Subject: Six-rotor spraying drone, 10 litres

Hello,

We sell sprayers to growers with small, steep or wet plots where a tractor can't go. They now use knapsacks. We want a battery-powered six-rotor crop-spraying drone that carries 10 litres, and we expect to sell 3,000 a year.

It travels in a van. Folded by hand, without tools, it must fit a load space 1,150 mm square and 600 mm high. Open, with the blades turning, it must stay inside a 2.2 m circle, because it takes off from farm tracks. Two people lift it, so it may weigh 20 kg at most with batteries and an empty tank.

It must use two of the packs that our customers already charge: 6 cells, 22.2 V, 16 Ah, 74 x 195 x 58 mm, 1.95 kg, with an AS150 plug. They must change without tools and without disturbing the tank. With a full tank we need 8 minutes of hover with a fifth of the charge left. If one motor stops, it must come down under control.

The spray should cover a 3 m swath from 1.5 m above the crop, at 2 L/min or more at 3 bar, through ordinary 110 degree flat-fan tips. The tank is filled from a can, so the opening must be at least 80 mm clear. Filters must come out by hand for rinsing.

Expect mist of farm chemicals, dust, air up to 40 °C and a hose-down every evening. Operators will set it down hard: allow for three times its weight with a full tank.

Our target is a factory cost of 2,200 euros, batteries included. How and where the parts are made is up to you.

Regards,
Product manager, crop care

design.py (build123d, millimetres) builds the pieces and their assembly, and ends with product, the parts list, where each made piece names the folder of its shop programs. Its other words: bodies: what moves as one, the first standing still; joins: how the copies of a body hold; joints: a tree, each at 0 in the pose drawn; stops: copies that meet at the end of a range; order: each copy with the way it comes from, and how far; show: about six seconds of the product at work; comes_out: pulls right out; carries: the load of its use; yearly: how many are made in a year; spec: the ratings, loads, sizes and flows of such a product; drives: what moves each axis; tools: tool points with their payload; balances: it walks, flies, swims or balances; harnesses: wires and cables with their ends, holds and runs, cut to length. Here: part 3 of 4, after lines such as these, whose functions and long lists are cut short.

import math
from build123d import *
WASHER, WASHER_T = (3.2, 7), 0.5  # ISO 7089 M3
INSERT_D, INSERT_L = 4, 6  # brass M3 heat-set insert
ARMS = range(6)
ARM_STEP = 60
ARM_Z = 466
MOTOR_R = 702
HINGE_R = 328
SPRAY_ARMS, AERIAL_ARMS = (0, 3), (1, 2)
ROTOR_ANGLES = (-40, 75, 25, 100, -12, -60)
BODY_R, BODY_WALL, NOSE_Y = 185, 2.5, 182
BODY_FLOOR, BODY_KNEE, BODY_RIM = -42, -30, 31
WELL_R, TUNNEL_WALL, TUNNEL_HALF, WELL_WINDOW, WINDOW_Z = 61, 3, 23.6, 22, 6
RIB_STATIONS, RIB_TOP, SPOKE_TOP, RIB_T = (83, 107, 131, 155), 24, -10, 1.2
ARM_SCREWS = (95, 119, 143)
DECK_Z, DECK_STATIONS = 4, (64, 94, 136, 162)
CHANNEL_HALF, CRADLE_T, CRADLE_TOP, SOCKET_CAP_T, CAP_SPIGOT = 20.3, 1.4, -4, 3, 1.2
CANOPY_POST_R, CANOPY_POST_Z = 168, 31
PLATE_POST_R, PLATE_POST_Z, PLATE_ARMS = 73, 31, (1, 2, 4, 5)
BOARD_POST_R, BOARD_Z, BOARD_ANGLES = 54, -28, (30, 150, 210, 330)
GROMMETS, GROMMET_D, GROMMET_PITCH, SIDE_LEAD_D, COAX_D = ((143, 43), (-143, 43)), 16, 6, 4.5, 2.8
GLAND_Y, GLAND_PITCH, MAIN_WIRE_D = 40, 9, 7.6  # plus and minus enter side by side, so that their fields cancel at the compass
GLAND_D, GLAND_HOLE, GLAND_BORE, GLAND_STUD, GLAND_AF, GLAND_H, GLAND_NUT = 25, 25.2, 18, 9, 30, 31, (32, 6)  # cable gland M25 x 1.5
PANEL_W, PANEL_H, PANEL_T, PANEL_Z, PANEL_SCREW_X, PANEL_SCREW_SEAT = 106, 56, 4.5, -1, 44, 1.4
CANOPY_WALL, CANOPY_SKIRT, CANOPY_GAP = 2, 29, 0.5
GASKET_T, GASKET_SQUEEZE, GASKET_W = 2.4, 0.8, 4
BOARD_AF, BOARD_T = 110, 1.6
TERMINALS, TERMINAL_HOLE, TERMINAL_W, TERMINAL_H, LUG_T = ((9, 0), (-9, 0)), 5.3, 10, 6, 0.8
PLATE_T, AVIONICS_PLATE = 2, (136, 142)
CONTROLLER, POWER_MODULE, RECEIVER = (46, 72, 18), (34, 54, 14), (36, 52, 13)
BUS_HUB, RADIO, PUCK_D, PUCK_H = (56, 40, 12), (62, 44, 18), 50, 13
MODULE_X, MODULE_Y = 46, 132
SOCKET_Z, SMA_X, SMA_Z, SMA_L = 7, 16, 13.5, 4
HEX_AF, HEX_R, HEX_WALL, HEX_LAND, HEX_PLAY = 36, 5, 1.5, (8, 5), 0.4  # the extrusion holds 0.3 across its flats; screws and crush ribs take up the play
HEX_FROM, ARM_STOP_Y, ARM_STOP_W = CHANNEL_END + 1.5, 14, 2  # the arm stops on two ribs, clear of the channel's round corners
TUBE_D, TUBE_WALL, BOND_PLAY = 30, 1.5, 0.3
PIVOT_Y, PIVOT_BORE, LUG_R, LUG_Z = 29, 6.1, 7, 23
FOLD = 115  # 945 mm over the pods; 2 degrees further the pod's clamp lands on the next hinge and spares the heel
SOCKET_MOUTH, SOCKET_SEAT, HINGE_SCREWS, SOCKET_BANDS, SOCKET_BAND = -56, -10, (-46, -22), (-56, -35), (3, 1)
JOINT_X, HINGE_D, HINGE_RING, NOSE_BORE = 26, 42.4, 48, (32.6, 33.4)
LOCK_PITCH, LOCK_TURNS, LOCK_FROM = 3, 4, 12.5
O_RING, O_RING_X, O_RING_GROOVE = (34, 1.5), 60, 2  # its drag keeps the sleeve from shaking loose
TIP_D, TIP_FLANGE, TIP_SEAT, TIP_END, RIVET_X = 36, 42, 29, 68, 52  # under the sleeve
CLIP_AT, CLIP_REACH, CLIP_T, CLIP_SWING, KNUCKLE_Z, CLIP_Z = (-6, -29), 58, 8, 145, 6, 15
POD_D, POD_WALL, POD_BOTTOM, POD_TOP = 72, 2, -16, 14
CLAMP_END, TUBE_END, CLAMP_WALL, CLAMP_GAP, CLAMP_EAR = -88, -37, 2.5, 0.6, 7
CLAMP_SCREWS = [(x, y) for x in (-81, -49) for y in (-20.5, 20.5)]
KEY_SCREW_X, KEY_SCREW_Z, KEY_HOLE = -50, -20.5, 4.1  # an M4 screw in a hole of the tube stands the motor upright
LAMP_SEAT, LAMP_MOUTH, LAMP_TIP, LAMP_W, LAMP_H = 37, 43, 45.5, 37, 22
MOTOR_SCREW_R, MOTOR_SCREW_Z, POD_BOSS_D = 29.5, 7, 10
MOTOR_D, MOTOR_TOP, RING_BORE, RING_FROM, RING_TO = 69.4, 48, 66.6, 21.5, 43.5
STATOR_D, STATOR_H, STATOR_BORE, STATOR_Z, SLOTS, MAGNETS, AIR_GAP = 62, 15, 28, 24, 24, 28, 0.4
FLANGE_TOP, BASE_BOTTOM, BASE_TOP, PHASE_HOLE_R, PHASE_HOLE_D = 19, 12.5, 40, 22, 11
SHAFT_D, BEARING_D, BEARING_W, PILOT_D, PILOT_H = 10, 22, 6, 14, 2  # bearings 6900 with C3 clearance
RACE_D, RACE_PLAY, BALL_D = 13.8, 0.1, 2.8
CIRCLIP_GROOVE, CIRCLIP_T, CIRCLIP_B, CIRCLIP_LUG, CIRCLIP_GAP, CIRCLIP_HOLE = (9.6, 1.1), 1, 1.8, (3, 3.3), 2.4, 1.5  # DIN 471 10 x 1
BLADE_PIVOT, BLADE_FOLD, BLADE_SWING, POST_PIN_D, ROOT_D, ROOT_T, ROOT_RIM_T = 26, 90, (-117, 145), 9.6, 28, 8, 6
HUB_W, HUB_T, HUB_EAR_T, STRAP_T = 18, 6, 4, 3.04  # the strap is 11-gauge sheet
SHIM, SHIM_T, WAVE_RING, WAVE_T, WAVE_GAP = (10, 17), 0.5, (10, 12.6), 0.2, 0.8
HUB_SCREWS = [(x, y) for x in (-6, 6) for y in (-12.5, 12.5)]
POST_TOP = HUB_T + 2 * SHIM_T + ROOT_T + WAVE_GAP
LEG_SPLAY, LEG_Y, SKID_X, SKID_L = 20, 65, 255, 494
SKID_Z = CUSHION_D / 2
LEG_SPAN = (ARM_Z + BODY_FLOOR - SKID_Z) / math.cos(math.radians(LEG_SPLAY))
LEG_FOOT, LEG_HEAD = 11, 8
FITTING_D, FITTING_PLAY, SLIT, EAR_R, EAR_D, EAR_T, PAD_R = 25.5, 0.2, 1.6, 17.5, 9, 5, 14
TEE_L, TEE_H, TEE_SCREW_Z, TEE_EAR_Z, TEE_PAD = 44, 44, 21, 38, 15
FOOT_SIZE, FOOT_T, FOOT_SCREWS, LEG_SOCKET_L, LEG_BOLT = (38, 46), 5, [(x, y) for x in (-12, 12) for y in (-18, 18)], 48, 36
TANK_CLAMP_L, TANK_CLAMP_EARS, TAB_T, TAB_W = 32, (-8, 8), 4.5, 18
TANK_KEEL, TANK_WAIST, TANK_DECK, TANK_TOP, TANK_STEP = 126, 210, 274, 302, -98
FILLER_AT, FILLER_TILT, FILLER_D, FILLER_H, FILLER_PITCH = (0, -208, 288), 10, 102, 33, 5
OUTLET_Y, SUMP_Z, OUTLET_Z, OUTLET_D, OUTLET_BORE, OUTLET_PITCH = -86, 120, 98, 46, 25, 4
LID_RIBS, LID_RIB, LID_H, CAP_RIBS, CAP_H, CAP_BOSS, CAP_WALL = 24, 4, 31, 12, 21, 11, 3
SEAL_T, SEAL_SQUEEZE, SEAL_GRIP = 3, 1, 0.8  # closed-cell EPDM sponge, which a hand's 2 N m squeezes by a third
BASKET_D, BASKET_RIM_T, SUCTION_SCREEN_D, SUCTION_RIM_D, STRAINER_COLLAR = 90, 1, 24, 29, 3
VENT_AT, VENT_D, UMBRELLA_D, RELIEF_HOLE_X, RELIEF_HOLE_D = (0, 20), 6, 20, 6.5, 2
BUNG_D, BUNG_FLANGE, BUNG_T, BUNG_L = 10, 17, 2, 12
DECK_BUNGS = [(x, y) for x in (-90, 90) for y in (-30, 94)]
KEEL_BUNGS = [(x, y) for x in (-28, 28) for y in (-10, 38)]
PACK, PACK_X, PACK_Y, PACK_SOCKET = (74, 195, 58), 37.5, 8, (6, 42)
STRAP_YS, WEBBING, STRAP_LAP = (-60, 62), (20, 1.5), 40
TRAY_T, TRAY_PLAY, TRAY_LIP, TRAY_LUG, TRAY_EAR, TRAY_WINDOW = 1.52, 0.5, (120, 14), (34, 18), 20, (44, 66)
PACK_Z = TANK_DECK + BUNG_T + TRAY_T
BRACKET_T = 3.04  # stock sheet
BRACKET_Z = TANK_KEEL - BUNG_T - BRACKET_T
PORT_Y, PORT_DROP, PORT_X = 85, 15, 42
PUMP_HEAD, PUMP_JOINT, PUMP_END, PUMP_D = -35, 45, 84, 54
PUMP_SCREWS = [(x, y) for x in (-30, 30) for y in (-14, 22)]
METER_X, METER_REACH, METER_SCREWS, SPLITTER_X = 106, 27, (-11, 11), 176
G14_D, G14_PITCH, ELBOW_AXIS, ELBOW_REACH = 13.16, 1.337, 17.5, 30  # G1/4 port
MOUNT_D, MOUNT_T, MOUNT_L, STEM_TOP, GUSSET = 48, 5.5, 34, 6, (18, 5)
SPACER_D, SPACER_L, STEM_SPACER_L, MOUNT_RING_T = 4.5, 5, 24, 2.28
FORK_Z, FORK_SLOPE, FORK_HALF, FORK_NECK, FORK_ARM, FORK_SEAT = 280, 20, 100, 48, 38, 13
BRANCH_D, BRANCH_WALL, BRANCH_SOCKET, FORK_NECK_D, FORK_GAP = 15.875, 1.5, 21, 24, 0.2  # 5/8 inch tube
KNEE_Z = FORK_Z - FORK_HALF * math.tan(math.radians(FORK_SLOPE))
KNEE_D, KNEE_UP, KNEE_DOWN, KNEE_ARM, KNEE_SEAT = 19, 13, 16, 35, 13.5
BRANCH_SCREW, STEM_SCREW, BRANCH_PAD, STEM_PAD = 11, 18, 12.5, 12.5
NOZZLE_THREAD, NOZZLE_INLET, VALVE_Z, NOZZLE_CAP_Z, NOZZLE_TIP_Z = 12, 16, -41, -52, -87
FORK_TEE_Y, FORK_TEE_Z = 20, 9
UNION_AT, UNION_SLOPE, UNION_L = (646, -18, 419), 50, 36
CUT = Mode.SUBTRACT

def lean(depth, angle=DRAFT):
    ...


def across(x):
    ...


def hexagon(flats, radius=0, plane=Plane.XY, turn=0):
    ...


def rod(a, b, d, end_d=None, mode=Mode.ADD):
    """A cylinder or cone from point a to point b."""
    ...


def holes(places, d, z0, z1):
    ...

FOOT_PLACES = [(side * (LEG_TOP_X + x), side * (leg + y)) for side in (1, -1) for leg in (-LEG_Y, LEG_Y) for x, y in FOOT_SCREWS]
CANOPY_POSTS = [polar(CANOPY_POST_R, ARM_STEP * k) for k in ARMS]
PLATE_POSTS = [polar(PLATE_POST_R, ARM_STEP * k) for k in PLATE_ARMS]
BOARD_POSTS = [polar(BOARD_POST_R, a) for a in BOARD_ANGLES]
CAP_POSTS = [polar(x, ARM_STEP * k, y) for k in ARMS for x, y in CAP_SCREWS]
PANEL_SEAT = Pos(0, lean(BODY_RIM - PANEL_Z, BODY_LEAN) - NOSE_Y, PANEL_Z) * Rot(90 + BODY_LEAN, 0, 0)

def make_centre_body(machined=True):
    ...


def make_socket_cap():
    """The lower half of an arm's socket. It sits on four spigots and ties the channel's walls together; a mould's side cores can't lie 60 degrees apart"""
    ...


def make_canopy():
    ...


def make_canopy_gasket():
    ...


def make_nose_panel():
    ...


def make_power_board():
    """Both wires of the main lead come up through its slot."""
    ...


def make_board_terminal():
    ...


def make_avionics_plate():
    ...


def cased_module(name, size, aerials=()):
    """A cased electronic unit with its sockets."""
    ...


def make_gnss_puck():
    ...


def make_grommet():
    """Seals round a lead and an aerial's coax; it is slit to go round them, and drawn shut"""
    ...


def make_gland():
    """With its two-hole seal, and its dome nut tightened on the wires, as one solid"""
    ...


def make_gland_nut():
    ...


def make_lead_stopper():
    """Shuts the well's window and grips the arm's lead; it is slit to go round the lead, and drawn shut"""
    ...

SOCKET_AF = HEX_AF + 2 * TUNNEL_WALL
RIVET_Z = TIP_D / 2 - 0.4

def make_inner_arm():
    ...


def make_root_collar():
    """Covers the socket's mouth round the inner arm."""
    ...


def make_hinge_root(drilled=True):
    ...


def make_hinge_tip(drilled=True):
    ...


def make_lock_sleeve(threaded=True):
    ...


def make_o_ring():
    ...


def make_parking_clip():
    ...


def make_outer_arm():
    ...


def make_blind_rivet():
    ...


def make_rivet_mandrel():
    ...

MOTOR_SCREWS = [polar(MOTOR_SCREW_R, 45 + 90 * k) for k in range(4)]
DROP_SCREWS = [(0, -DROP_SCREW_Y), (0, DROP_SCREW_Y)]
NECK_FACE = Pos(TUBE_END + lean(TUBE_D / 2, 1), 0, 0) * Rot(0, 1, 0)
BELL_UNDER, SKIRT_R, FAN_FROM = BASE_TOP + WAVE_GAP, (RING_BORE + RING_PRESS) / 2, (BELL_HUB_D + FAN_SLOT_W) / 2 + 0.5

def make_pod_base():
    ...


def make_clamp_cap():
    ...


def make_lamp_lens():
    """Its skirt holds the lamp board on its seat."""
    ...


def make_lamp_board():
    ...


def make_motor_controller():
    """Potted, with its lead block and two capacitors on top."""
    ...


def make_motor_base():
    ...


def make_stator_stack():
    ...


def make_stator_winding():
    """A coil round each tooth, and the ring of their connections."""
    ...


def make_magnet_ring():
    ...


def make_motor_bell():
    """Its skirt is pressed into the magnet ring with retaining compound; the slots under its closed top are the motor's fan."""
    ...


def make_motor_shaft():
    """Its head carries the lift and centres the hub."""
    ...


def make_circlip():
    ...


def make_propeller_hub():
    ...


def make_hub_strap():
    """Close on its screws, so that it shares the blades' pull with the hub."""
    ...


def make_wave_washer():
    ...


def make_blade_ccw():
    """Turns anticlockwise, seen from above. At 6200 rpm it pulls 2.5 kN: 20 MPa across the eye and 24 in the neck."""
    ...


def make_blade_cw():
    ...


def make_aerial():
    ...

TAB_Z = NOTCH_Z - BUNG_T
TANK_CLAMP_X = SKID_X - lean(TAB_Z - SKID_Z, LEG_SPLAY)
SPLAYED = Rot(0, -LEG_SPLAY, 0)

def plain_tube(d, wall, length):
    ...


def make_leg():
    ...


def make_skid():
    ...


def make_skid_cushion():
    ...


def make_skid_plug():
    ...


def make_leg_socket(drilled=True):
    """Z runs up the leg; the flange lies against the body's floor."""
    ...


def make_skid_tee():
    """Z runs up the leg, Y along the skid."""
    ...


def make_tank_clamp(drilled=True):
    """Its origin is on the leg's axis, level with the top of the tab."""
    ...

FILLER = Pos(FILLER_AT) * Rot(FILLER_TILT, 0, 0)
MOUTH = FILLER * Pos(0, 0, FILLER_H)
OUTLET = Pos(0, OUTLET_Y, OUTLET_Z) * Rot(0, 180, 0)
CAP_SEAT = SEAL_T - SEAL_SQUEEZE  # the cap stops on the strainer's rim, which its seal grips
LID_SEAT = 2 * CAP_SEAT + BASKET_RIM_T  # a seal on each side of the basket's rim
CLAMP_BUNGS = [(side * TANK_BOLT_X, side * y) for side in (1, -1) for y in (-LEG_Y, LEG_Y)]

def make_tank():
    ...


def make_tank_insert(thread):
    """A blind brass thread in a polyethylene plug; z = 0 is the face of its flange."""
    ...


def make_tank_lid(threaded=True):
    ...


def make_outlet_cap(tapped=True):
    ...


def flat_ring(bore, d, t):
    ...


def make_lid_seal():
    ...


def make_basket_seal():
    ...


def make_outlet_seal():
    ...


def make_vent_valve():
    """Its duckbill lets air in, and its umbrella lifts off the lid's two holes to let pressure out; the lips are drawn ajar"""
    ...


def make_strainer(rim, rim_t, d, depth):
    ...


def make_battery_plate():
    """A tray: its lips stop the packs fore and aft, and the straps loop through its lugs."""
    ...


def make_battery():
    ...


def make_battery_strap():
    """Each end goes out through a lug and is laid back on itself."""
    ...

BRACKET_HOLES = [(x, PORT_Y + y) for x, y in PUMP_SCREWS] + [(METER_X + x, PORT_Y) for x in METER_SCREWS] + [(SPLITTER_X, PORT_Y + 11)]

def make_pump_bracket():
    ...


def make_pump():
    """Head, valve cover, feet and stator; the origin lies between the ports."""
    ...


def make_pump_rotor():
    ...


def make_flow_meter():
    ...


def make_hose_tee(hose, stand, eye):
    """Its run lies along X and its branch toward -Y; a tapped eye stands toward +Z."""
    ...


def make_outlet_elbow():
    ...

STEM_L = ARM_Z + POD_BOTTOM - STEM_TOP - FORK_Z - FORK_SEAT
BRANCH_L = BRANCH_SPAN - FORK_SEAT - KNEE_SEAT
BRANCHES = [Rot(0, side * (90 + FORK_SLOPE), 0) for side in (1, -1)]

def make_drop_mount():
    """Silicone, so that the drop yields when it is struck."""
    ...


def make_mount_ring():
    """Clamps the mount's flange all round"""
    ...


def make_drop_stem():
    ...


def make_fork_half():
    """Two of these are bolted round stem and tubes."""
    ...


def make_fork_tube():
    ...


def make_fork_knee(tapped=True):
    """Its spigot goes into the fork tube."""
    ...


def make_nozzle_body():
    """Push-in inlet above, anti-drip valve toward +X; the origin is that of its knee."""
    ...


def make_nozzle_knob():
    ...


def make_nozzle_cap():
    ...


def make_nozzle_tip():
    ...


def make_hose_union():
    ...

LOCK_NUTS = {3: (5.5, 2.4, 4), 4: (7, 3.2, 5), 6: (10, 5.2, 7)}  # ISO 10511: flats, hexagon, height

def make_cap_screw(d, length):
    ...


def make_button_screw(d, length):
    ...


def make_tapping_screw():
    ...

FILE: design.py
def make_lock_nut(d):
    flats, body, height = LOCK_NUTS[d]
    with BuildPart() as nut:
        extrude(hexagon(flats), body)
        rod((0, 0, body), (0, 0, height), 0.94 * flats, 0.8 * flats)
        holes([(0, 0)], d, 0, height)
    return nut.part


def make_insert():
    with BuildPart() as insert:
        plain_tube(INSERT_D, 0.5, -INSERT_L)
    return insert.part


def make_bearing_ring(bore, d, balls):
    """The row of balls is a bead on the outer ring that runs in the inner ring's groove"""
    with BuildPart() as ring:
        plain_tube(d, (d - bore) / 2, BEARING_W)
        chamfer(ring.edges().filter_by(GeomType.CIRCLE), 0.3)
        with Locations((0, 0, BEARING_W / 2)):
            Torus((SHAFT_D + BEARING_D) / 4, (BALL_D - (0 if balls == CUT else RACE_PLAY)) / 2, mode=balls)
    return ring.part


# ---------------------------------------------------------------- places


def facing(point, way):
    """Places a screw, nut or insert with its outer face toward way."""
    return Plane(origin=point, z_dir=way).location


def each(places, *offsets):
    return [place * offset for place in places for offset in offsets]


def at_height(points, z, turn=Location()):
    return [Pos(x, y, z) * turn for x, y in points]


X, Y, Z = Vector(1, 0, 0), Vector(0, 1, 0), Vector(0, 0, 1)
FLIP, HALF_TURNS = Rot(180, 0, 0), [Location(), Rot(0, 0, 180)]
BODY = Pos(0, 0, ARM_Z)
GLAND_AT = BODY * Pos(0, GLAND_Y, BODY_FLOOR)
TERMINAL_AT = each([BODY], *at_height(TERMINALS, BOARD_Z + BOARD_T))
SHELF = BODY * Pos(0, 0, PLATE_POST_Z + PLATE_T)
UNIT_AT = {"Flight controller": SHELF, "Power module": SHELF * Pos(MODULE_X, 0, 0), "Receiver": SHELF * Pos(-MODULE_X, 0, 0),
           "Bus hub": BODY * Pos(0, -MODULE_Y, DECK_Z), "Radio module": BODY * Pos(0, MODULE_Y, DECK_Z)}
PUCK_AT = UNIT_AT["Bus hub"] * Pos(0, 0, BUS_HUB[2])  # its compass lies far from the battery current
PACK_AT = [Pos(x, PACK_Y, PACK_Z) for x in (PACK_X, -PACK_X)]
ARM_AT = [BODY * Rot(0, 0, ARM_STEP * k) for k in ARMS]
HINGE_AT = each(ARM_AT, Pos(HINGE_R, 0, 0))
RIVET_AT = each(HINGE_AT, *[facing((RIVET_X, 0, side * RIVET_Z), side * Z) for side in (1, -1)])
POD_AT = each(ARM_AT, Pos(MOTOR_R, 0, 0))
LAMP_AT = each(POD_AT, across(LAMP_SEAT).location)
ROTOR_AT = [pod * Rot(0, 0, angle - ARM_STEP * k) for k, (pod, angle) in enumerate(zip(POD_AT, ROTOR_ANGLES))]
HUB_AT = each(ROTOR_AT, Pos(0, 0, MOTOR_TOP))
POSTS = each(HALF_TURNS, Pos(BLADE_PIVOT, 0, 0))
ROOTS = each(POSTS, Pos(0, 0, HUB_T + SHIM_T + ROOT_T / 2))
BEARING_SEATS = [Pos(0, 0, BASE_BOTTOM), Pos(0, 0, BASE_TOP - BEARING_W)]
SKID_AT = each(HALF_TURNS, Pos(SKID_X, 0, SKID_Z) * SPLAYED)
SKID_ENDS = [facing((0, side * SKID_L / 2, 0), side * Y) for side in (-1, 1)]
TEE_AT = each(SKID_AT, Pos(0, -LEG_Y, 0), Pos(0, LEG_Y, 0))
TANK_CLAMP_AT = each(HALF_TURNS, *[Pos(TANK_CLAMP_X, y, TAB_Z) for y in (-LEG_Y, LEG_Y)])
ELBOW = OUTLET * Pos(0, 0, CAP_SEAT + CAP_WALL + CAP_BOSS)
PORTS = Pos(0, PORT_Y, BRACKET_Z - PORT_DROP)
DROP_XS = (MOTOR_R, -MOTOR_R)
MOUNT_AT = [Pos(x, 0, ARM_Z + POD_BOTTOM) for x in DROP_XS]
FORK_AT = [Pos(x, 0, FORK_Z) for x in DROP_XS]
BRANCH_AT = each(each(FORK_AT, *BRANCHES), Pos(0, 0, FORK_SEAT))
STEM_BOLTS = ((FORK_SEAT + STEM_SCREW, Y), (FORK_SEAT + STEM_L - STEM_SCREW, X))
KNEE_AT = each(each(FORK_AT, *HALF_TURNS), Pos(FORK_HALF, 0, KNEE_Z - FORK_Z))
FORK_TEE_AT = each(FORK_AT, Pos(0, FORK_TEE_Y, FORK_TEE_Z) * Plane(origin=(0, 0, 0), x_dir=-X, z_dir=-Y).location)
UNION_PLACES = each(HALF_TURNS, Pos(UNION_AT) * Rot(0, UNION_SLOPE, 0))
AERIAL_AT = [POD_AT[k] * Pos(0, 0, POD_BOTTOM) for k in AERIAL_ARMS]

if __name__ == "__main__":

    def copies(piece, places):
        return [place * piece for place in places]

    cap_3x10, cap_3x12, cap_3x14, cap_3x16 = (make_cap_screw(3, length) for length in (10, 12, 14, 16))
    button_3x6, button_3x8, button_3x30, button_4x10 = (make_button_screw(*size) for size in ((3, 6), (3, 8), (3, 30), (4, 10)))
    nut_3, washer, insert, stopper, wave_washer = make_lock_nut(3), flat_ring(*WASHER, WASHER_T), make_insert(), make_lead_stopper(), make_wave_washer()
    assembly = Compound(children=[
        BODY * make_centre_body(),  # Centre body-1
        *copies(insert, each([BODY], *at_height(CANOPY_POSTS, CANOPY_POST_Z), *at_height(PLATE_POSTS, PLATE_POST_Z), *at_height(BOARD_POSTS, BOARD_Z))),  # Post insert
        *copies(insert, at_height(FOOT_PLACES, ARM_Z + BODY_FLOOR, FLIP)),  # Floor insert
        *copies(insert, at_height(CAP_POSTS, ARM_Z + BODY_FLOOR - CAP_SPIGOT, FLIP)),  # Cap insert
        *copies(make_grommet(), at_height(GROMMETS, ARM_Z + BODY_FLOOR)),  # Grommet
        GLAND_AT * FLIP * make_gland(),  # Cable gland-1
        GLAND_AT * Pos(0, 0, BODY_WALL) * make_gland_nut(),  # Gland nut-1
        *copies(stopper, each(ARM_AT, Pos(WELL_R - lean(RIB_TOP - WINDOW_Z), 0, WINDOW_Z))),  # Lead stopper
        BODY * make_canopy(),  # Canopy-1
        BODY * Pos(0, 0, BODY_RIM - GASKET_SQUEEZE) * make_canopy_gasket(),  # Canopy gasket-1
        *copies(washer, at_height(CANOPY_POSTS, ARM_Z + CANOPY_POST_Z + CANOPY_WALL)),  # Sealing washer
        *copies(button_3x8, at_height(CANOPY_POSTS, ARM_Z + CANOPY_POST_Z + CANOPY_WALL + WASHER_T)),  # Canopy screw
        BODY * PANEL_SEAT * make_nose_panel(),  # Nose panel-1
        *copies(make_tapping_screw(), each([BODY * PANEL_SEAT], *[Pos(side * PANEL_SCREW_X, 0, PANEL_SCREW_SEAT) for side in (-1, 1)])),  # Panel screw
        BODY * Pos(0, 0, BOARD_Z) * make_power_board(),  # Power board-1
        *copies(make_board_terminal(), TERMINAL_AT),  # Board terminal
        *copies(make_button_screw(5, 8), each(TERMINAL_AT, Pos(0, 0, TERMINAL_H + LUG_T))),  # Terminal screw
        *copies(button_3x6, at_height(BOARD_POSTS, ARM_Z + BOARD_Z + BOARD_T)),  # Board screw
        BODY * Pos(0, 0, PLATE_POST_Z) * make_avionics_plate(),  # Avionics plate-1
        *copies(button_3x8, each([SHELF], *at_height(PLATE_POSTS, 0))),  # Plate screw
        UNIT_AT["Flight controller"] * cased_module("Flight controller", CONTROLLER),  # Flight controller-1
        UNIT_AT["Power module"] * cased_module("Power module", POWER_MODULE),  # Power module-1
        UNIT_AT["Receiver"] * cased_module("Receiver", RECEIVER),  # Receiver-1
        PUCK_AT * make_gnss_puck(),  # Satellite puck-1
        UNIT_AT["Bus hub"] * cased_module("Bus hub", BUS_HUB),  # Bus hub-1
        UNIT_AT["Radio module"] * cased_module("Radio module", RADIO, (-SMA_X, SMA_X)),  # Radio module-1
        *copies(make_root_collar(), each(ARM_AT, Pos(BODY_R, 0, 0))),  # Root collar
        *copies(make_inner_arm(), each(ARM_AT, Pos(HEX_FROM, 0, 0))),  # Inner arm
        *copies(cap_3x10, each(ARM_AT, *[Pos(r, 0, RIB_TOP) for r in ARM_SCREWS])),  # Arm screw
        *copies(make_socket_cap(), ARM_AT),  # Socket cap
        *copies(button_3x8, at_height(CAP_POSTS, ARM_Z + BODY_FLOOR - SOCKET_CAP_T, FLIP)),  # Cap screw
        *copies(make_hinge_root(), HINGE_AT),  # Hinge root
        *copies(button_3x8, each(HINGE_AT, *[facing((x, 0, side * SOCKET_AF / 2), side * Z) for side in (1, -1) for x in HINGE_SCREWS])),  # Hinge screw
        *copies(make_hinge_tip(), HINGE_AT),  # Hinge tip

        *copies(make_cap_screw(6, 55), each(HINGE_AT, Pos(0, PIVOT_Y, LUG_Z))),  # Pivot bolt
        *copies(make_lock_nut(6), each(HINGE_AT, Pos(0, PIVOT_Y, -LUG_Z) * FLIP)),  # Pivot nut
        *copies(make_o_ring(), each(HINGE_AT, across(O_RING_X).location)),  # Sleeve O-ring
        *copies(make_lock_sleeve(), HINGE_AT),  # Lock sleeve
        *copies(make_parking_clip(), each(HINGE_AT, Pos(*CLIP_AT) * Rot(0, 0, 180))),  # Parking clip
        *copies(make_cap_screw(3, 35), each(HINGE_AT, Pos(*CLIP_AT, CLIP_Z))),  # Clip bolt
        *copies(nut_3, each(HINGE_AT, Pos(*CLIP_AT, -CLIP_Z) * FLIP)),  # Clip nut
        *copies(make_outer_arm(), each(HINGE_AT, Pos(TIP_SEAT, 0, 0))),  # Outer arm
        *copies(make_blind_rivet(), RIVET_AT),  # Blind rivet
        *copies(make_rivet_mandrel(), RIVET_AT),  # Rivet mandrel
        *copies(make_pod_base(), POD_AT),  # Pod base
        *copies(stopper, each(POD_AT, NECK_FACE)),  # Pod stopper
        *copies(make_button_screw(4, 8), each(POD_AT, Pos(KEY_SCREW_X, 0, KEY_SCREW_Z) * FLIP)),  # Key screw
        *copies(make_clamp_cap(), POD_AT),  # Clamp cap
        *copies(cap_3x14, each(POD_AT, *at_height(CLAMP_SCREWS, CLAMP_EAR))),  # Clamp screw
        *copies(make_motor_controller(), each(POD_AT, Pos(0, 0, POD_BOTTOM + POD_WALL))),  # Motor controller
        *copies(make_lamp_board(), LAMP_AT),  # Lamp board
        *copies(make_lamp_lens(), each(POD_AT, across(LAMP_MOUTH).location)),  # Lamp lens
        *copies(make_motor_base(), POD_AT),  # Motor base
        *copies(cap_3x12, each(POD_AT, *at_height(MOTOR_SCREWS, MOTOR_SCREW_Z, FLIP))),  # Motor screw
        *copies(make_bearing_ring(RACE_D + RACE_PLAY, BEARING_D, Mode.ADD), each(POD_AT, *BEARING_SEATS)),  # Bearing outer ring
        *copies(make_bearing_ring(SHAFT_D, RACE_D, CUT), each(POD_AT, *BEARING_SEATS)),  # Bearing inner ring
        *copies(make_stator_stack(), each(POD_AT, Pos(0, 0, STATOR_Z))),  # Stator stack
        *copies(make_stator_winding(), each(POD_AT, Pos(0, 0, STATOR_Z))),  # Stator winding
        *copies(wave_washer, each(ROTOR_AT, Pos(0, 0, BASE_TOP))),  # Preload washer
        *copies(make_magnet_ring(), ROTOR_AT),  # Magnet ring
        *copies(make_motor_bell(), ROTOR_AT),  # Motor bell
        *copies(make_motor_shaft(), ROTOR_AT),  # Motor shaft
        *copies(make_circlip(), each(ROTOR_AT, Pos(0, 0, BASE_BOTTOM - CIRCLIP_T))),  # Circlip
        *copies(make_propeller_hub(), HUB_AT),  # Propeller hub
        *copies(cap_3x10, each(HUB_AT, *at_height(HUB_SCREWS, HUB_EAR_T))),  # Hub screw
        *copies(flat_ring(*SHIM, SHIM_T), each(each(HUB_AT, *POSTS), Pos(0, 0, HUB_T), Pos(0, 0, HUB_T + SHIM_T + ROOT_T))),  # Blade washer
        *copies(make_blade_ccw(), each(HUB_AT[0::2], *ROOTS)),  # Blade ccw
        *copies(make_blade_cw(), each(HUB_AT[1::2], *ROOTS)),  # Blade cw
        *copies(wave_washer, each(each(HUB_AT, *POSTS), Pos(0, 0, POST_TOP - WAVE_GAP))),  # Wave washer
        *copies(make_hub_strap(), each(HUB_AT, Pos(0, 0, POST_TOP))),  # Hub strap
        *copies(make_button_screw(4, 12), each(each(HUB_AT, *POSTS), Pos(0, 0, POST_TOP + STRAP_T))),  # Blade screw
        *copies(make_leg_socket(), each(TEE_AT, Pos(0, 0, LEG_SPAN))),  # Leg socket
        *copies(cap_3x10, at_height(FOOT_PLACES, ARM_Z + BODY_FLOOR - FOOT_T, FLIP)),  # Socket screw
        *copies(make_leg(), each(TEE_AT, Pos(0, 0, LEG_FOOT))),  # Leg
        *copies(make_cap_screw(4, 35), each(TEE_AT, facing((0, -PAD_R, LEG_SPAN - LEG_BOLT), -Y))),  # Leg bolt
        *copies(make_lock_nut(4), each(TEE_AT, facing((0, PAD_R, LEG_SPAN - LEG_BOLT), Y))),  # Leg nut
        *copies(make_skid_tee(), TEE_AT),  # Skid tee
        *copies(make_button_screw(3, 35), each(TEE_AT, *[facing((TEE_PAD, 0, z), X) for z in (0, TEE_SCREW_Z)])),  # Tee bolt
        *copies(nut_3, each(TEE_AT, *[facing((-TEE_PAD, 0, z), -X) for z in (0, TEE_SCREW_Z)])),  # Tee bolt nut
        *copies(cap_3x16, each(TEE_AT, *[facing((EAR_T, y, TEE_EAR_Z), X) for y in (-EAR_R, EAR_R)])),  # Tee pinch screw
        *copies(nut_3, each(TEE_AT, *[facing((-EAR_T, y, TEE_EAR_Z), -X) for y in (-EAR_R, EAR_R)])),  # Tee nut
        *copies(make_skid(), each(SKID_AT, Pos(0, SKID_L / 2, 0) * Rot(90, 0, 0))),  # Skid
        *copies(make_skid_cushion(), each(each(SKID_AT, *SKID_ENDS), FLIP)),  # Skid cushion
        *copies(make_skid_plug(), each(SKID_AT, *SKID_ENDS)),  # Skid plug
        *copies(make_tank_clamp(), TANK_CLAMP_AT),  # Tank clamp
        *copies(cap_3x16, each(TANK_CLAMP_AT, *[SPLAYED * facing((EAR_R, -EAR_T, z), -Y) for z in TANK_CLAMP_EARS])),  # Collar screw
        *copies(nut_3, each(TANK_CLAMP_AT, *[SPLAYED * facing((EAR_R, EAR_T, z), Y) for z in TANK_CLAMP_EARS])),  # Collar nut
        Location() * make_tank(),  # Tank-1
        *copies(make_tank_insert(5), at_height(CLAMP_BUNGS, TAB_Z, FLIP)),  # Flank insert
        *copies(make_tank_insert(4), at_height(DECK_BUNGS, TANK_DECK + BUNG_T) + at_height(KEEL_BUNGS, TANK_KEEL - BUNG_T, FLIP)),  # Tank insert
        *copies(make_button_screw(5, 12), at_height(CLAMP_BUNGS, TAB_Z - TAB_T, FLIP)),  # Tank screw
        MOUTH * Pos(0, 0, -SEAL_SQUEEZE) * make_basket_seal(),  # Basket seal-1
        MOUTH * Pos(0, 0, CAP_SEAT) * make_strainer(FILLER_D - 1, BASKET_RIM_T, BASKET_D, 45),  # Filler strainer-1
        MOUTH * Pos(0, 0, LID_SEAT - SEAL_T) * make_lid_seal(),  # Lid seal-1
        MOUTH * Pos(0, 0, LID_SEAT) * make_tank_lid(),  # Tank lid-1
        MOUTH * Pos(*VENT_AT, LID_SEAT + CAP_WALL) * make_vent_valve(),  # Vent valve-1
        OUTLET * make_strainer(SUCTION_RIM_D, CAP_SEAT, SUCTION_SCREEN_D, 40),  # Outlet strainer-1
        OUTLET * Pos(0, 0, -SEAL_SQUEEZE) * make_outlet_seal(),  # Outlet seal-1
        OUTLET * Pos(0, 0, CAP_SEAT) * make_outlet_cap(),  # Outlet cap-1
        ELBOW * make_outlet_elbow(),  # Outlet elbow-1
        Pos(0, 0, PACK_Z - TRAY_T) * make_battery_plate(),  # Battery plate-1
        *copies(button_4x10, at_height(DECK_BUNGS, PACK_Z)),  # Deck screw
        *copies(make_battery(), PACK_AT),  # Battery
        *copies(make_battery_strap(), [Pos(0, y, PACK_Z - TRAY_T) for y in STRAP_YS]),  # Battery strap
        Pos(0, 0, BRACKET_Z) * make_pump_bracket(),  # Pump bracket-1
        *copies(button_4x10, at_height(KEEL_BUNGS, BRACKET_Z, FLIP)),  # Keel screw
        *copies(make_button_screw(3, 10), at_height(BRACKET_HOLES, BRACKET_Z + BRACKET_T)),  # Bracket screw
        PORTS * make_pump(),  # Pump-1
        PORTS * facing((0, PUMP_JOINT, 0), Y) * make_pump_rotor(),  # Pump rotor-1
        PORTS * Pos(METER_X, 0, 0) * make_flow_meter(),  # Flow meter-1
        PORTS * Pos(SPLITTER_X, 0, 0) * make_hose_tee(8, PORT_DROP, 11),  # Main tee-1
        *copies(make_drop_mount(), MOUNT_AT),  # Drop mount
        *copies(flat_ring(WASHER[0], SPACER_D, SPACER_L), each(MOUNT_AT, *at_height(DROP_SCREWS, -SPACER_L))),  # Mount spacer
        *copies(make_mount_ring(), each(MOUNT_AT, Pos(0, 0, -SPACER_L - MOUNT_RING_T))),  # Mount ring
        *copies(flat_ring(WASHER[0], SPACER_D, STEM_SPACER_L), each(MOUNT_AT, facing((-STEM_SPACER_L / 2, 0, -STEM_TOP - STEM_SCREW), X))),  # Stem spacer
        *copies(washer, each(MOUNT_AT, *[facing((side * STEM_SPACER_L / 2, 0, -STEM_TOP - STEM_SCREW), side * X) for side in (-1, 1)])),  # Mount washer
        *copies(cap_3x12, each(MOUNT_AT, *at_height(DROP_SCREWS, -SPACER_L - MOUNT_RING_T, FLIP)) + each(AERIAL_AT, *at_height(DROP_SCREWS, -MOUNT_T, FLIP))),  # Mount screw
        *copies(make_drop_stem(), each(FORK_AT, Pos(0, 0, FORK_SEAT))),  # Drop stem
        *copies(button_3x30, each(FORK_AT, *[facing(z * Z - side * STEM_PAD, -side) for z, side in STEM_BOLTS])),  # Stem bolt
        *copies(nut_3, each(FORK_AT, *[facing(z * Z + side * STEM_PAD, side) for z, side in STEM_BOLTS])),  # Stem nut
        *copies(make_fork_half(), each(FORK_AT, *HALF_TURNS)),  # Fork half
        *copies(make_fork_tube(), BRANCH_AT),  # Fork tube
        *copies(button_3x30, each(BRANCH_AT, facing((0, -BRANCH_PAD, BRANCH_SCREW), -Y))),  # Fork bolt
        *copies(nut_3, each(BRANCH_AT, facing((0, BRANCH_PAD, BRANCH_SCREW), Y))),  # Fork nut
        *copies(make_tapping_screw(), each(BRANCH_AT, facing((0, -BRANCH_D / 2, BRANCH_L - BRANCH_SCREW), -Y))),  # Knee screw
        *copies(make_fork_knee(), KNEE_AT),  # Fork knee
        *copies(make_nozzle_body(), KNEE_AT),  # Nozzle body
        *copies(make_nozzle_knob(), each(KNEE_AT, Pos(0, 0, VALVE_Z))),  # Nozzle knob
        *copies(make_nozzle_cap(), each(KNEE_AT, Pos(0, 0, NOZZLE_CAP_Z))),  # Nozzle cap
        *copies(make_nozzle_tip(), each(KNEE_AT, Pos(0, 0, NOZZLE_CAP_Z))),  # Nozzle tip
        *copies(make_hose_tee(6, FORK_TEE_Y - STEM_PAD, FORK_TEE_Z), FORK_TEE_AT),  # Fork tee
        *copies(make_cap_screw(3, 35), each(FORK_AT, facing((0, -STEM_PAD, 0), -Y))),  # Fork tee screw
        *copies(make_hose_union(), UNION_PLACES),  # Hose union
        *copies(make_aerial(), AERIAL_AT),  # Aerial
    ])


# ---------------------------------------------------------------- product


def spot(place, *point):
    return [round(v, 2) for v in (place * Pos(*point)).position]


def way(place, direction):
    return [round(v, 5) for v in ((place * Pos(direction)).position - place.position).normalized()]


def some(piece, count, group=0):
    """The names of one group of a piece's copies."""
    return [f"{piece}-{group * count + i + 1}" for i in range(count)]


def put(names, direction=None, travel=30, place=Location()):
    step = {"put": [names] if isinstance(names, str) else names}
    return step if direction is None else {**step, "from": way(place, direction), "travel": travel}


def built(name, steps, direction, travel, place=Location()):
    return [{"group": name, "steps": steps}, put("@" + name, direction, travel, place)]


def screwed(name, pitch, travel, place, direction=Z):
    return {**put(name, direction, travel, place), "lead": pitch, "at": spot(place, 0, 0, 0)}


def thread(d, pitch, start, end, male=False):
    return {"male": male, "d": d, "pitch": pitch, "from": list(start), "to": list(end)}


def tapped(places, z0, z1, d=3, pitch=0.5):
    return [thread(d, pitch, (x, y, z0), (x, y, z1)) for x, y in places]


def made(name, material, finish, **more):
    return {name: {"folder": name.lower().replace(" ", "_"), "material": material, "finish": finish, **more}}


def unit(name, sold_as, material, finish, grams, **more):
    return {name: {"bought": sold_as, "material": material, "finish": finish, "grams": grams, **more}}


def stainless(size, *names):
    return {name: {"bought": size, "material": "stainless steel 304", "finish": "stainless steel"} for name in names}


def blades(k):
    return some("Blade cw" if k % 2 else "Blade ccw", 2, k // 2)


NYLON, ALLOY, HARD_ALLOY, SHEET_ALLOY, BLACK, ANODISED = "PA6-GF30", "aluminium 6061-T6", "aluminium 7075-T6", "aluminium 5052-H32", "black plastic", "black anodised"
MOTOR = "brushless outrunner motor 6215, 180 KV, 24 slots, 28 magnets, 44.4 V, frameless stator and rotor"
RIVET = "blind rivet 3.2 x 8, countersunk, stainless A2, grip 3.5 to 5"
GLAND = "nylon cable gland M25 x 1.5 with locknut and a seal with two 8 mm holes, IP68, tightened on two 7.6 mm wires"
STOPPER = "slit rubber cable plug for a 22 mm hole and a 10 mm cable"
WAVE_SPRING = "wave spring washer 12.6 x 10 x 0.2, 1.3 high when free, 15 N at 0.8"
PUMP = "diaphragm pump 5 L/min, with built-in bypass that opens at 5 bar, brushless motor 44.4 V 60 W, controller and thermal cut-out"
NOZZLE = "flat-fan nozzle 110-015 with anti-drip valve and screen, M12 shank, 6 mm push-in inlet"

PIECES = {
    **made("Centre body", NYLON, BLACK),
    **made("Socket cap", NYLON, BLACK),
    **made("Canopy", "ASA", "#1c46c8 plastic"),
    **made("Canopy gasket", "foam", "black rubber"),  # self-adhesive closed-cell silicone sponge
    **made("Nose panel", "ASA", "#4c5054 plastic"),
    **made("Power board", "FR4", "black"),
    **made("Avionics plate", "phenolic laminate", BLACK),
    **made("Root collar", "rubber EPDM", "black rubber"),
    **made("Inner arm", ALLOY, ANODISED, threads=[  # 7075 can't be extruded hollow
        t for side, stations in ((1, ARM_SCREWS), *((s, [HINGE_R + x for x in HINGE_SCREWS]) for s in (1, -1)))
        for t in tapped([(r - HEX_FROM, 0) for r in stations], side * HEX_AF / 2, side * (HEX_AF / 2 - HEX_LAND[1]))]),
    **made("Hinge root", NYLON, BLACK),
    **made("Hinge tip", NYLON, BLACK),
    **made("Lock sleeve", NYLON, BLACK),
    **made("Parking clip", "PA6", BLACK),
    **made("Pod base", "aluminium A380", "black paint", threads=tapped(CLAMP_SCREWS, -CLAMP_GAP, -CLAMP_EAR) + tapped(DROP_SCREWS, POD_BOTTOM, POD_BOTTOM + POD_WALL + 5)
           + tapped([(KEY_SCREW_X, 0)], KEY_SCREW_Z, -TUBE_D / 2, 4, 0.7)),
    **made("Clamp cap", "aluminium A380", "black paint"),
    **made("Lamp board", "FR4", "green"),
    **made("Lamp lens", "PC", "#19c85a plastic"),
    **made("Motor base", ALLOY, ANODISED, threads=tapped(MOTOR_SCREWS, POD_TOP, FLANGE_TOP)),
    **made("Motor bell", ALLOY, ANODISED, threads=tapped(HUB_SCREWS, MOTOR_TOP, BELL_UNDER)),
    **made("Motor shaft", "stainless steel 303", "stainless steel"),
    **made("Propeller hub", HARD_ALLOY, ANODISED, threads=tapped([(-BLADE_PIVOT, 0), (BLADE_PIVOT, 0)], POST_TOP, 0, 4, 0.7)),
    **made("Hub strap", ALLOY, ANODISED),
    **made("Blade ccw", NYLON, "#26282b plastic"),
    **made("Blade cw", NYLON, "#26282b plastic"),
    **made("Leg socket", NYLON, BLACK),
    **made("Leg", HARD_ALLOY, ANODISED),
    **made("Skid", HARD_ALLOY, ANODISED),
    **made("Skid tee", NYLON, BLACK),
    **made("Skid cushion", "foam", "#33302d rubber"),
    **made("Tank clamp", NYLON, BLACK),
    **made("Tank", "HDPE", "#ddd6bf plastic"),
    **made("Tank lid", "PP", BLACK),
    **made("Outlet cap", "PP", BLACK, threads=[thread(G14_D, G14_PITCH, (0, 0, CAP_WALL + CAP_BOSS), (0, 0, 0))]),
    **made("Lid seal", "foam", "black rubber"),
    **made("Basket seal", "foam", "black rubber"),
    **made("Outlet seal", "foam", "black rubber"),
    **made("Battery plate", SHEET_ALLOY, ANODISED),
    **made("Pump bracket", HARD_ALLOY, ANODISED),
    **made("Drop mount", "silicone", "black rubber"),
    **made("Mount ring", HARD_ALLOY, ANODISED),
    **made("Drop stem", ALLOY, ANODISED),
    **made("Fork half", NYLON, BLACK),
    **made("Fork tube", ALLOY, ANODISED),
    **made("Fork knee", NYLON, BLACK, threads=tapped([(0, 0)], -KNEE_DOWN, KNEE_UP, NOZZLE_THREAD, 1.75)),
    **unit("Outer arm", "roll-wrapped carbon tube 30 x 27, cut and drilled", "carbon fibre", "#1e1f21 plastic", 64),
    **unit("Stator stack", MOTOR, "laminated silicon steel", "steel", 150),
    **unit("Stator winding", MOTOR, "copper", "copper", 70),
    **unit("Magnet ring", MOTOR, "steel ring with neodymium magnets", "black paint", 84),
    **unit("Motor controller", "speed controller 80 A, 12 cells, field-oriented, potted, with current limit, opto-isolated throttle input and 12 V lamp output", "potted circuit board", "dark grey plastic", 45),
    **unit("Flight controller", "flight controller with gyroscopes, accelerometers, barometer and rotor-loss landing, 5 V 2.5 W", "aluminium case", ANODISED, 87),
    **unit("Power module", "power module, 12 cells to 5 V 3 A, fused", "aluminium case", ANODISED, 41),
    **unit("Receiver", "radio control receiver and link interface, 5 V 0.5 W", "aluminium case", "dark grey plastic", 24),
    **unit("Radio module", "radio module 2.4 GHz with two SMA sockets, 5 V 2 W", "aluminium case", ANODISED, 68),
    **unit("Bus hub", "CAN bus hub, 5 V 0.2 W", "aluminium case", ANODISED, 36),
    **unit("Satellite puck", "GNSS receiver with compass, 5 V 0.5 W", "ABS", BLACK, 42),
    **unit("Battery", "lithium polymer pack in a hard case, 6 cells, 22.2 V 16 Ah, 20 C, with protection board and thermistor, AS150", "lithium polymer", "#1d2633 plastic", 1950),
    **unit("Battery strap", "hook-and-loop strap 20 x 500 with buckle", "fabric", "black fabric", 14),
    **unit("Pump", PUMP, "PP head, EPDM diaphragm", BLACK, 300, threads=tapped(PUMP_SCREWS, PORT_DROP, PORT_DROP - 8)),
    **unit("Pump rotor", PUMP, "aluminium and steel", ANODISED, 88),
    **unit("Flow meter", "turbine flow sensor 0.3 to 6 L/min, 5 V, 8 mm push-in ports", "acetal (POM)", "dark grey plastic", 38, threads=tapped([(x, 0) for x in METER_SCREWS], PORT_DROP, PORT_DROP - 8)),
    **unit("Main tee", "push-in tee, 8 mm tube, with mounting eye, 10 bar", "pbt", BLACK, 14, threads=tapped([(0, 11)], PORT_DROP, PORT_DROP - 8)),
    **unit("Fork tee", "push-in tee, 6 mm tube, with mounting eye, 10 bar", "pbt", BLACK, 8, threads=tapped([(0, FORK_TEE_Z)], FORK_TEE_Y - STEM_PAD, -3)),
    **unit("Hose union", "push-in reducing union, 8 to 6 mm tube, 10 bar", "pbt", BLACK, 7),
    **unit("Outlet elbow", "push-in elbow G1/4, 12 mm tube, swivelling, 10 bar", "pbt", BLACK, 27, threads=[thread(G14_D, G14_PITCH, (0, 0, 0), (0, 0, -7), True)]),
    **unit("Nozzle body", NOZZLE, "PP", BLACK, 18, threads=[thread(NOZZLE_THREAD, 1.75, (0, 0, -KNEE_DOWN), (0, 0, KNEE_UP), True)]),
    **unit("Nozzle knob", NOZZLE, "PP", BLACK, 9),
    **unit("Nozzle cap", NOZZLE, "PP", "#0f9a68 plastic", 7),
    **unit("Nozzle tip", NOZZLE, "acetal (POM)", "#0b7a52 plastic", 2),
    **unit("Filler strainer", "basket strainer 90 mm, 30 mesh", "PP", "white plastic", 16),
    **unit("Outlet strainer", "suction strainer 24 mm, 50 mesh", "PP", "white plastic", 3),
    **unit("Vent valve", "snap-in duckbill and umbrella valve for a 6 mm hole, 3 mm wall, opens inward at 5 mbar and outward at 20", "rubber EPDM", "black rubber", 0.6, flexible=True),
    **unit("Flank insert", "spin-weld tank insert, blind, M5", "HDPE", "white plastic", 4, threads=tapped([(0, 0)], 0, 2 - BUNG_L, 5, 0.8)),
    **unit("Tank insert", "spin-weld tank insert, blind, M4", "HDPE", "white plastic", 3, threads=tapped([(0, 0)], 0, 2 - BUNG_L, 4, 0.7)),
    **unit("Aerial", "stub aerial 2.4 GHz, flange mount, with coaxial lead", "ABS", BLACK, 14),
    **unit("Skid plug", "soft end plug for 3/4 inch tube", "TPE", "black rubber", 1.5),
    **unit("Grommet", "slit sealing grommet for a 16 mm hole, 2.5 mm panel, two cables of 4.5 and 2.8 mm", "rubber EPDM", "black rubber", 1.8, flexible=True),
    **unit("Lead stopper", STOPPER, "rubber EPDM", "black rubber", 2.2),
    **unit("Pod stopper", STOPPER, "rubber EPDM", "black rubber", 2.2),
    **unit("Cable gland", GLAND, "PA6", BLACK, 20, threads=[thread(GLAND_D, 1.5, (0, 0, 0), (0, 0, -GLAND_STUD), True)]),
    **unit("Gland nut", GLAND, "PA6", BLACK, 2.7, threads=tapped([(0, 0)], 0, GLAND_NUT[1], GLAND_D, 1.5)),
    **unit("Board terminal", "solder-in screw terminal M5, tinned, REDCUBE THR 74655095", "brass", "bright steel", 4.5, threads=tapped([(0, 0)], TERMINAL_H, 0, 5, 0.8)),
    **unit("Mount spacer", "round spacer M3 x 5, plain, outside 4.5", "stainless steel 304", "stainless steel", 0.3),
    **unit("Stem spacer", "round spacer M3 x 24, plain, outside 4.5", "stainless steel 304", "stainless steel", 1.5),
    "Sealing washer": {"bought": "NYLON M3"},
    "Sleeve O-ring": {"bought": "ORING {}x{}".format(*O_RING), "material": "rubber EPDM", "finish": "black rubber"},
    **stainless("ISO7089 M3", "Mount washer"),
    **unit("Blind rivet", RIVET, "stainless steel 304", "stainless steel", 0.55, set=True),
    **unit("Rivet mandrel", RIVET, "stainless steel 304", "stainless steel", 0.22),
    **unit("Circlip", "shaft circlip DIN 471 10 x 1, groove 9.6 x 1.1", "spring steel", "blackened spring steel", 0.4),
    **unit("Blade washer", "thrust washer 10 x 17 x 0.5, PTFE-faced steel", "stainless steel 304", "stainless steel", 0.5),
    **unit("Wave washer", WAVE_SPRING, "spring steel", "bright steel", 0.072, flexible=True),
    **unit("Preload washer", WAVE_SPRING, "spring steel", "bright steel", 0.072, flexible=True),
    **{name: {"bought": "BEARING 6900"} for name in ("Bearing outer ring", "Bearing inner ring")},
    **{name: {"bought": "INSERT M3x6"} for name in ("Post insert", "Floor insert", "Cap insert")},
    # Every machine screw without a lock nut carries a patch of medium thread locker, which its name leaves out
    **stainless("TAPPING 2.9x9.5", "Panel screw", "Knee screw"),
    **stainless("ISO7380 M3x6", "Board screw"),
    **stainless("ISO7380 M3x30", "Stem bolt", "Fork bolt"),
    **stainless("ISO7380 M3x8", "Canopy screw", "Plate screw", "Hinge screw", "Cap screw"),
    **stainless("ISO7380 M3x10", "Bracket screw"),
    **stainless("ISO7380 M3x35", "Tee bolt"),
    **stainless("ISO7380 M4x8", "Key screw"),
    **stainless("ISO7380 M4x10", "Deck screw", "Keel screw"),
    **stainless("ISO7380 M4x12", "Blade screw"),
    **stainless("ISO7380 M5x8", "Terminal screw"),
    **stainless("ISO7380 M5x12", "Tank screw"),
    **stainless("ISO4762 M3x10", "Arm screw", "Hub screw", "Socket screw"),
    **stainless("ISO4762 M3x12", "Motor screw", "Mount screw"),
    **stainless("ISO4762 M3x14", "Clamp screw"),
    **stainless("ISO4762 M3x16", "Tee pinch screw", "Collar screw"),
    **stainless("ISO4762 M3x35", "Clip bolt", "Fork tee screw"),
    **stainless("ISO4762 M4x35", "Leg bolt"),
    **stainless("ISO4762 M6x55", "Pivot bolt"),
    **stainless("ISO10511 M3", "Clip nut", "Tee nut", "Tee bolt nut", "Collar nut", "Stem nut", "Fork nut"),
    **stainless("ISO10511 M4", "Leg nut"),
    **stainless("ISO7040 M6", "Pivot nut"),
}

UNLOCKED = 360 * (LOCK_TURNS + 1)


def arm_bodies(k):
    n = k + 1
    one = lambda *pieces: [f"{piece}-{n}" for piece in pieces]
    many = lambda group, **counts: [name for piece, count in counts.items() for name in some(piece.replace("_", " "), count, group)]
    arm = one("Hinge tip", "Sleeve O-ring", "Outer arm", "Pod base", "Pod stopper", "Key screw", "Clamp cap", "Motor controller", "Lamp board", "Lamp lens", "Motor base", "Stator stack", "Stator winding")
    arm += many(k, Blind_rivet=2, Rivet_mandrel=2, Clamp_screw=4, Motor_screw=4, Bearing_outer_ring=2)
    if k in SPRAY_ARMS:
        arm += many(SPRAY_ARMS.index(k), Drop_mount=1, Mount_ring=1, Stem_spacer=1, Mount_spacer=2, Mount_washer=2, Mount_screw=2, Drop_stem=1, Stem_bolt=2, Stem_nut=2, Fork_half=2, Fork_tube=2, Fork_bolt=2, Fork_nut=2, Fork_knee=2, Knee_screw=2,
                    Nozzle_body=2, Nozzle_knob=2, Nozzle_cap=2, Nozzle_tip=2, Fork_tee=1, Fork_tee_screw=1, Hose_union=1)
    if k in AERIAL_ARMS:
        arm += many(AERIAL_ARMS.index(k), Aerial=1) + many(AERIAL_ARMS.index(k) + 2, Mount_screw=2)
    rotor = one("Motor bell", "Magnet ring", "Motor shaft", "Preload washer", "Circlip", "Propeller hub", "Hub strap") + many(k, Bearing_inner_ring=2, Hub_screw=4, Blade_washer=4, Wave_washer=2, Blade_screw=2)
    return {f"arm {n}": arm, f"sleeve {n}": one("Lock sleeve"), f"clip {n}": one("Parking clip"), f"rotor {n}": rotor, f"blade {n}a": blades(k)[:1], f"blade {n}b": blades(k)[1:]}


def parked(k):
    """Both blades laid back along arm k, and its sleeve run off."""
    n, turn = k + 1, (ARM_STEP * k + 90 - ROTOR_ANGLES[k]) % 360
    return {f"rotor {n}": turn, f"blade {n}a": BLADE_FOLD, f"blade {n}b": -BLADE_FOLD, f"lock {n}": UNLOCKED}


def arm_joints(k):
    n, hinge, ahead = k + 1, HINGE_AT[k], (k + 1) % len(ARMS)
    return [
        {"name": f"fold {n}", "type": "hinge", "on": "frame", "moves": f"arm {n}", "at": spot(hinge, 0, PIVOT_Y, 0), "axis": [0, 0, 1], "range": [0, FOLD],
         "after": {**parked(k), **parked(ahead), f"fold {ahead + 1}": 85}},
        {"name": f"lock {n}", "type": "screw", "on": f"arm {n}", "moves": f"sleeve {n}", "at": spot(hinge, JOINT_X, 0, 0), "axis": way(hinge, X), "pitch": LOCK_PITCH, "range": [0, UNLOCKED], "comes_out": True,
         "holds_by": [f"Sleeve O-ring-{n}", f"Lock sleeve-{n}"]},
        {"name": f"clip {n}", "type": "hinge", "on": "frame", "moves": f"clip {n}", "at": spot(hinge, *CLIP_AT, 0), "axis": [0, 0, 1], "range": [0, CLIP_SWING], "holds_by": [f"Clip nut-{n}", f"Parking clip-{n}"]},
        {"name": f"rotor {n}", "type": "hinge", "on": f"arm {n}", "moves": f"rotor {n}", "at": spot(POD_AT[k], 0, 0, STATOR_Z), "axis": [0, 0, 1]},
        *[{"name": f"blade {n}{ab}", "type": "hinge", "on": f"rotor {n}", "moves": f"blade {n}{ab}", "at": spot(HUB_AT[k] * root, 0, 0, 0), "axis": [0, 0, 1], "range": sorted((-1) ** k * a for a in BLADE_SWING),
           "holds_by": [washer, blade]} for ab, root, washer, blade in zip("ab", ROOTS, some("Blade washer", 4, k)[1::2], blades(k))],
    ]


def arm_joins(k):
    n = k + 1
    pairs = (("Root collar", "Inner arm", "press"), ("Outer arm", "Hinge tip", "glue"), ("Pod base", "Outer arm", "clamp"), ("Clamp cap", "Outer arm", "clamp"), ("Motor controller", "Pod base", "glue"), ("Lamp lens", "Pod base", "glue"),
             ("Lamp board", "Pod base", "glue"), ("Stator stack", "Motor base", "glue"), ("Magnet ring", "Motor bell", "press"), ("Motor shaft", "Motor bell", "press"), ("Circlip", "Motor shaft", "snap"),
             ("Pod stopper", "Pod base", "press"))
    return [*[[f"{a}-{n}", f"{b}-{n}", how] for a, b, how in pairs],
            *[[rivet, f"Outer arm-{n}", "stake"] for rivet in some("Blind rivet", 2, k)],
            *[[mandrel, rivet, "crimp"] for mandrel, rivet in zip(some("Rivet mandrel", 2, k), some("Blind rivet", 2, k))],
            *[[ring, f"Motor base-{n}", "press"] for ring in some("Bearing outer ring", 2, k)]]


def gear_steps(s):
    """One side of the landing gear."""
    at, two, four = SKID_AT[s], lambda piece: some(piece, 2, s), lambda piece: some(piece, 4, s)
    ends = lambda piece, travel: [put(name, side * Y, travel, at) for name, side in zip(two(piece), (-1, 1))]
    steps = [put(f"Skid-{s + 1}"), *ends("Skid tee", 220), put(two("Leg"), Z, 50, at), put(four("Tee bolt") + four("Tee pinch screw"), X, 45, at), put(four("Tee bolt nut") + four("Tee nut"), -X, 20, at),
             *ends("Skid cushion", 170), *ends("Skid plug", 20), put(two("Tank clamp"), Z, 220, at), put(four("Collar screw"), -Y, 25, at), put(four("Collar nut"), Y, 20, at)]
    return [*built(f"gear {s + 1}", steps, -Z, 70, at), put(two("Leg bolt"), -Y, 45, at), put(two("Leg nut"), Y, 20, at)]


def arm_steps(k):
    n, at = k + 1, ARM_AT[k]
    screws, rivets = some("Hinge screw", 4, k), [list(pair) for pair in zip(some("Blind rivet", 2, k), some("Rivet mandrel", 2, k))]
    outer = [put(f"Hinge tip-{n}"), put(f"Sleeve O-ring-{n}", X, 15, at), put(f"Outer arm-{n}", X, 50, at), put(rivets[0], Z), put(rivets[1], -Z)]
    steps = [put(f"Inner arm-{n}"), put(f"Hinge root-{n}", X, 60, at), put(screws[:2], Z), put(screws[2:], -Z), *built(f"outer arm {n}", outer, X, 50, at),
             put(f"Pivot bolt-{n}", Z, 65), put(f"Pivot nut-{n}", -Z), screwed(f"Lock sleeve-{n}", LOCK_PITCH, 330, at, X),
             put(f"Parking clip-{n}", -Y, 30, at), put(f"Clip bolt-{n}", Z, 50), put(f"Clip nut-{n}", -Z), put(f"Root collar-{n}", -X, 150, at)]
    return [*built(f"arm {n}", steps, X, 150, at), put(some("Arm screw", 3, k), Z)]


def pod_steps(k):
    n, at = k + 1, ARM_AT[k]
    lower, upper = (list(pair) for pair in zip(some("Bearing outer ring", 2, k), some("Bearing inner ring", 2, k)))
    bell = [put(f"Motor bell-{n}"), put(f"Motor shaft-{n}", Z, 50), put(f"Magnet ring-{n}", -Z, 45)]
    motor = [put(f"Motor base-{n}"), put(lower, -Z), put(upper, Z), put([f"Stator stack-{n}", f"Stator winding-{n}"], Z), put(f"Preload washer-{n}", Z), *built(f"bell {n}", bell, Z, 45), put(f"Circlip-{n}", -Z, 10)]
    pod = [put(f"Pod base-{n}"), put(f"Motor controller-{n}", Z, 40), put(f"Pod stopper-{n}", -X, 60, at), put(f"Lamp board-{n}", X, 20, at), put(f"Lamp lens-{n}", X, 20, at),
           *built(f"motor {n}", motor, Z, 30), put(some("Motor screw", 4, k), -Z, 45)]
    return [*built(f"pod {n}", pod, X, 60, at), put(f"Key screw-{n}", -Z, 15), put(f"Clamp cap-{n}", Z, 60), put(some("Clamp screw", 4, k), Z), put(f"Lead stopper-{n}", -X, 12, at)]


def propeller_steps(k):
    n, washers = k + 1, some("Blade washer", 4, k)
    steps = [put(f"Propeller hub-{n}"), put(washers[0::2], Z), put(blades(k), Z), put(washers[1::2], Z), put(some("Wave washer", 2, k), Z), put(f"Hub strap-{n}", Z), put(some("Blade screw", 2, k), Z)]
    return [*built(f"propeller {n}", steps, Z, 30), put(some("Hub screw", 4, k), Z)]

def drop_steps(s):
    n, two = s + 1, lambda piece: some(piece, 2, s)
    mount = [put(f"Drop mount-{n}"), put(two("Mount spacer"), Z, 10), put(f"Mount ring-{n}", -Z, 35)]
    steps = [put(two("Fork half")[0]), put([f"Drop stem-{n}", *two("Fork tube")], -Y), put(two("Fork half")[1], -Y), *built(f"mount {n}", mount, Z, 40),
             put(f"Stem spacer-{n}", X), *[put(washer, side * X, 10) for washer, side in zip(two("Mount washer"), (-1, 1))],
             put(two("Fork bolt"), -Y, 40), put(two("Fork nut"), Y)]
    for bolt, nut, (_, side) in zip(two("Stem bolt"), two("Stem nut"), STEM_BOLTS):
        steps += [put(bolt, -side, 40), put(nut, side)]
    for b in (2 * s, 2 * s + 1):
        steps += [put(f"Fork knee-{b + 1}", Z, 30, BRANCH_AT[b]), put(f"Knee screw-{b + 1}", -Y), put([f"Nozzle {part}-{b + 1}" for part in ("body", "knob", "cap", "tip")], -Z, 40)]
    steps += [put(f"Fork tee-{n}", Y), put(f"Fork tee screw-{n}", -Y, 45)]
    return [*built(f"drop {n}", steps, -Z, 30), put(two("Mount screw"), -Z, 20)]


TANK_STEPS = [put("Tank-1"), put(some("Tank insert", 4), Z), put(some("Tank insert", 4, 1) + some("Flank insert", 4), -Z), put("Battery plate-1", Z, 40), put(some("Deck screw", 4), Z),
              {"group": "outlet", "steps": [put("Outlet cap-1"), put("Outlet seal-1", Z), put("Outlet strainer-1", Z)]}, screwed("@outlet", OUTLET_PITCH, 45, OUTLET),
              put("Outlet elbow-1", -Z), *built("basket", [put("Filler strainer-1"), put("Basket seal-1", -Z, 55, FILLER)], Z, 55, FILLER)]
PUMP_STEPS = [put(["Pump-1", "Pump rotor-1"]), put("Pump bracket-1", Z), put(some("Bracket screw", len(PUMP_SCREWS)), Z),
              put("Flow meter-1", X, 40), put("Main tee-1", X, 40), put(some("Bracket screw", len(BRACKET_HOLES))[len(PUMP_SCREWS):], Z)]  # meter and tee slide onto their short hoses before they are screwed down
MODULES = {"Flight controller-1": "Avionics plate-1", "Power module-1": "Avionics plate-1", "Receiver-1": "Avionics plate-1", "Bus hub-1": "Centre body-1", "Radio module-1": "Centre body-1"}

ORDER = [
    put("Centre body-1"), put(some("Post insert", 14), Z), put(some("Floor insert", 16) + some("Cap insert", len(CAP_POSTS)), -Z), put([*some("Grommet", 2), "Cable gland-1"], -Z), put("Gland nut-1", Z, 80),
    put(some("Leg socket", 4), -Z), put(some("Socket screw", 16), -Z, 15), put("Nose panel-1", -Y), put(some("Panel screw", 2), Z, 20, PANEL_SEAT),
    *built("board", [put("Power board-1"), put(some("Board terminal", 2), Z, 10)], Z, 80), put(some("Board screw", 4) + some("Terminal screw", 2), Z, 80),
    *[step for k in ARMS for step in arm_steps(k)], put(some("Socket cap", len(ARMS)), -Z, 50), put(some("Cap screw", len(CAP_POSTS)), -Z, 15),
    *gear_steps(1), *built("tank", TANK_STEPS, X, 120), put(some("Tank screw", 2, 1), -Z, 20), *gear_steps(0), put(some("Tank screw", 2), -Z, 20),
    *built("pump", PUMP_STEPS, -Z, 30), put(some("Keel screw", 4), -Z, 20),
    *[step for k in ARMS for step in pod_steps(k)],
    *drop_steps(0), *drop_steps(1), put(some("Hose union", 2), Y), put(some("Aerial", 2), -Z), put(some("Mount screw", 4, 1), -Z, 20),
    put("Avionics plate-1", Z), put(some("Plate screw", 4), Z), put(list(MODULES), Z, 50), put("Satellite puck-1", Z),
    *built("canopy", [put("Canopy-1"), put("Canopy gasket-1", -Z)], Z, 60), put(some("Sealing washer", 6), Z), put(some("Canopy screw", 6), Z),
    {"group": "lid", "steps": [put("Tank lid-1"), put("Lid seal-1", -Z, 40, FILLER), put("Vent valve-1", Z, 20, FILLER)]}, screwed("@lid", FILLER_PITCH, 36, MOUTH),
    *[step for k in ARMS for step in propeller_steps(k)],
    {"put": some("Battery", 2), "path": [[0, 0, TRAY_LIP[1]], [0, 260, 0]]}, {"put": some("Battery strap", 2), "in_place": "threaded"},
]


def flight(turns, **more):
    """Neighbouring rotors turn against each other."""
    return {**{f"rotor {k + 1}": (-1) ** k * 360 * turns for k in ARMS}, **more}


def on_all(joint, value):
    return {joint.format(k + 1): value for k in ARMS}


SHOW_TURNS = 6
SHOW = [
    {"light": True, "seconds": 0.3},
    {"move": flight(2), "seconds": 1, "steady": True},
    {"move": flight(SHOW_TURNS, pump=1440), "seconds": 1.6, "steady": True},
    {"move": {name: value + flight(SHOW_TURNS).get(name, 0) for k in ARMS for name, value in parked(k).items()}, "seconds": 1},
    {"move": on_all("clip {}", CLIP_SWING), "seconds": 0.4},
    {"move": on_all("fold {}", FOLD - 10), "seconds": 1.1},
    {"move": on_all("fold {}", 0), "seconds": 1.1},
    {"move": {**on_all("lock {}", 0), **on_all("clip {}", 0), **on_all("blade {}a", 0), **on_all("blade {}b", 0)}, "seconds": 0.7},
]
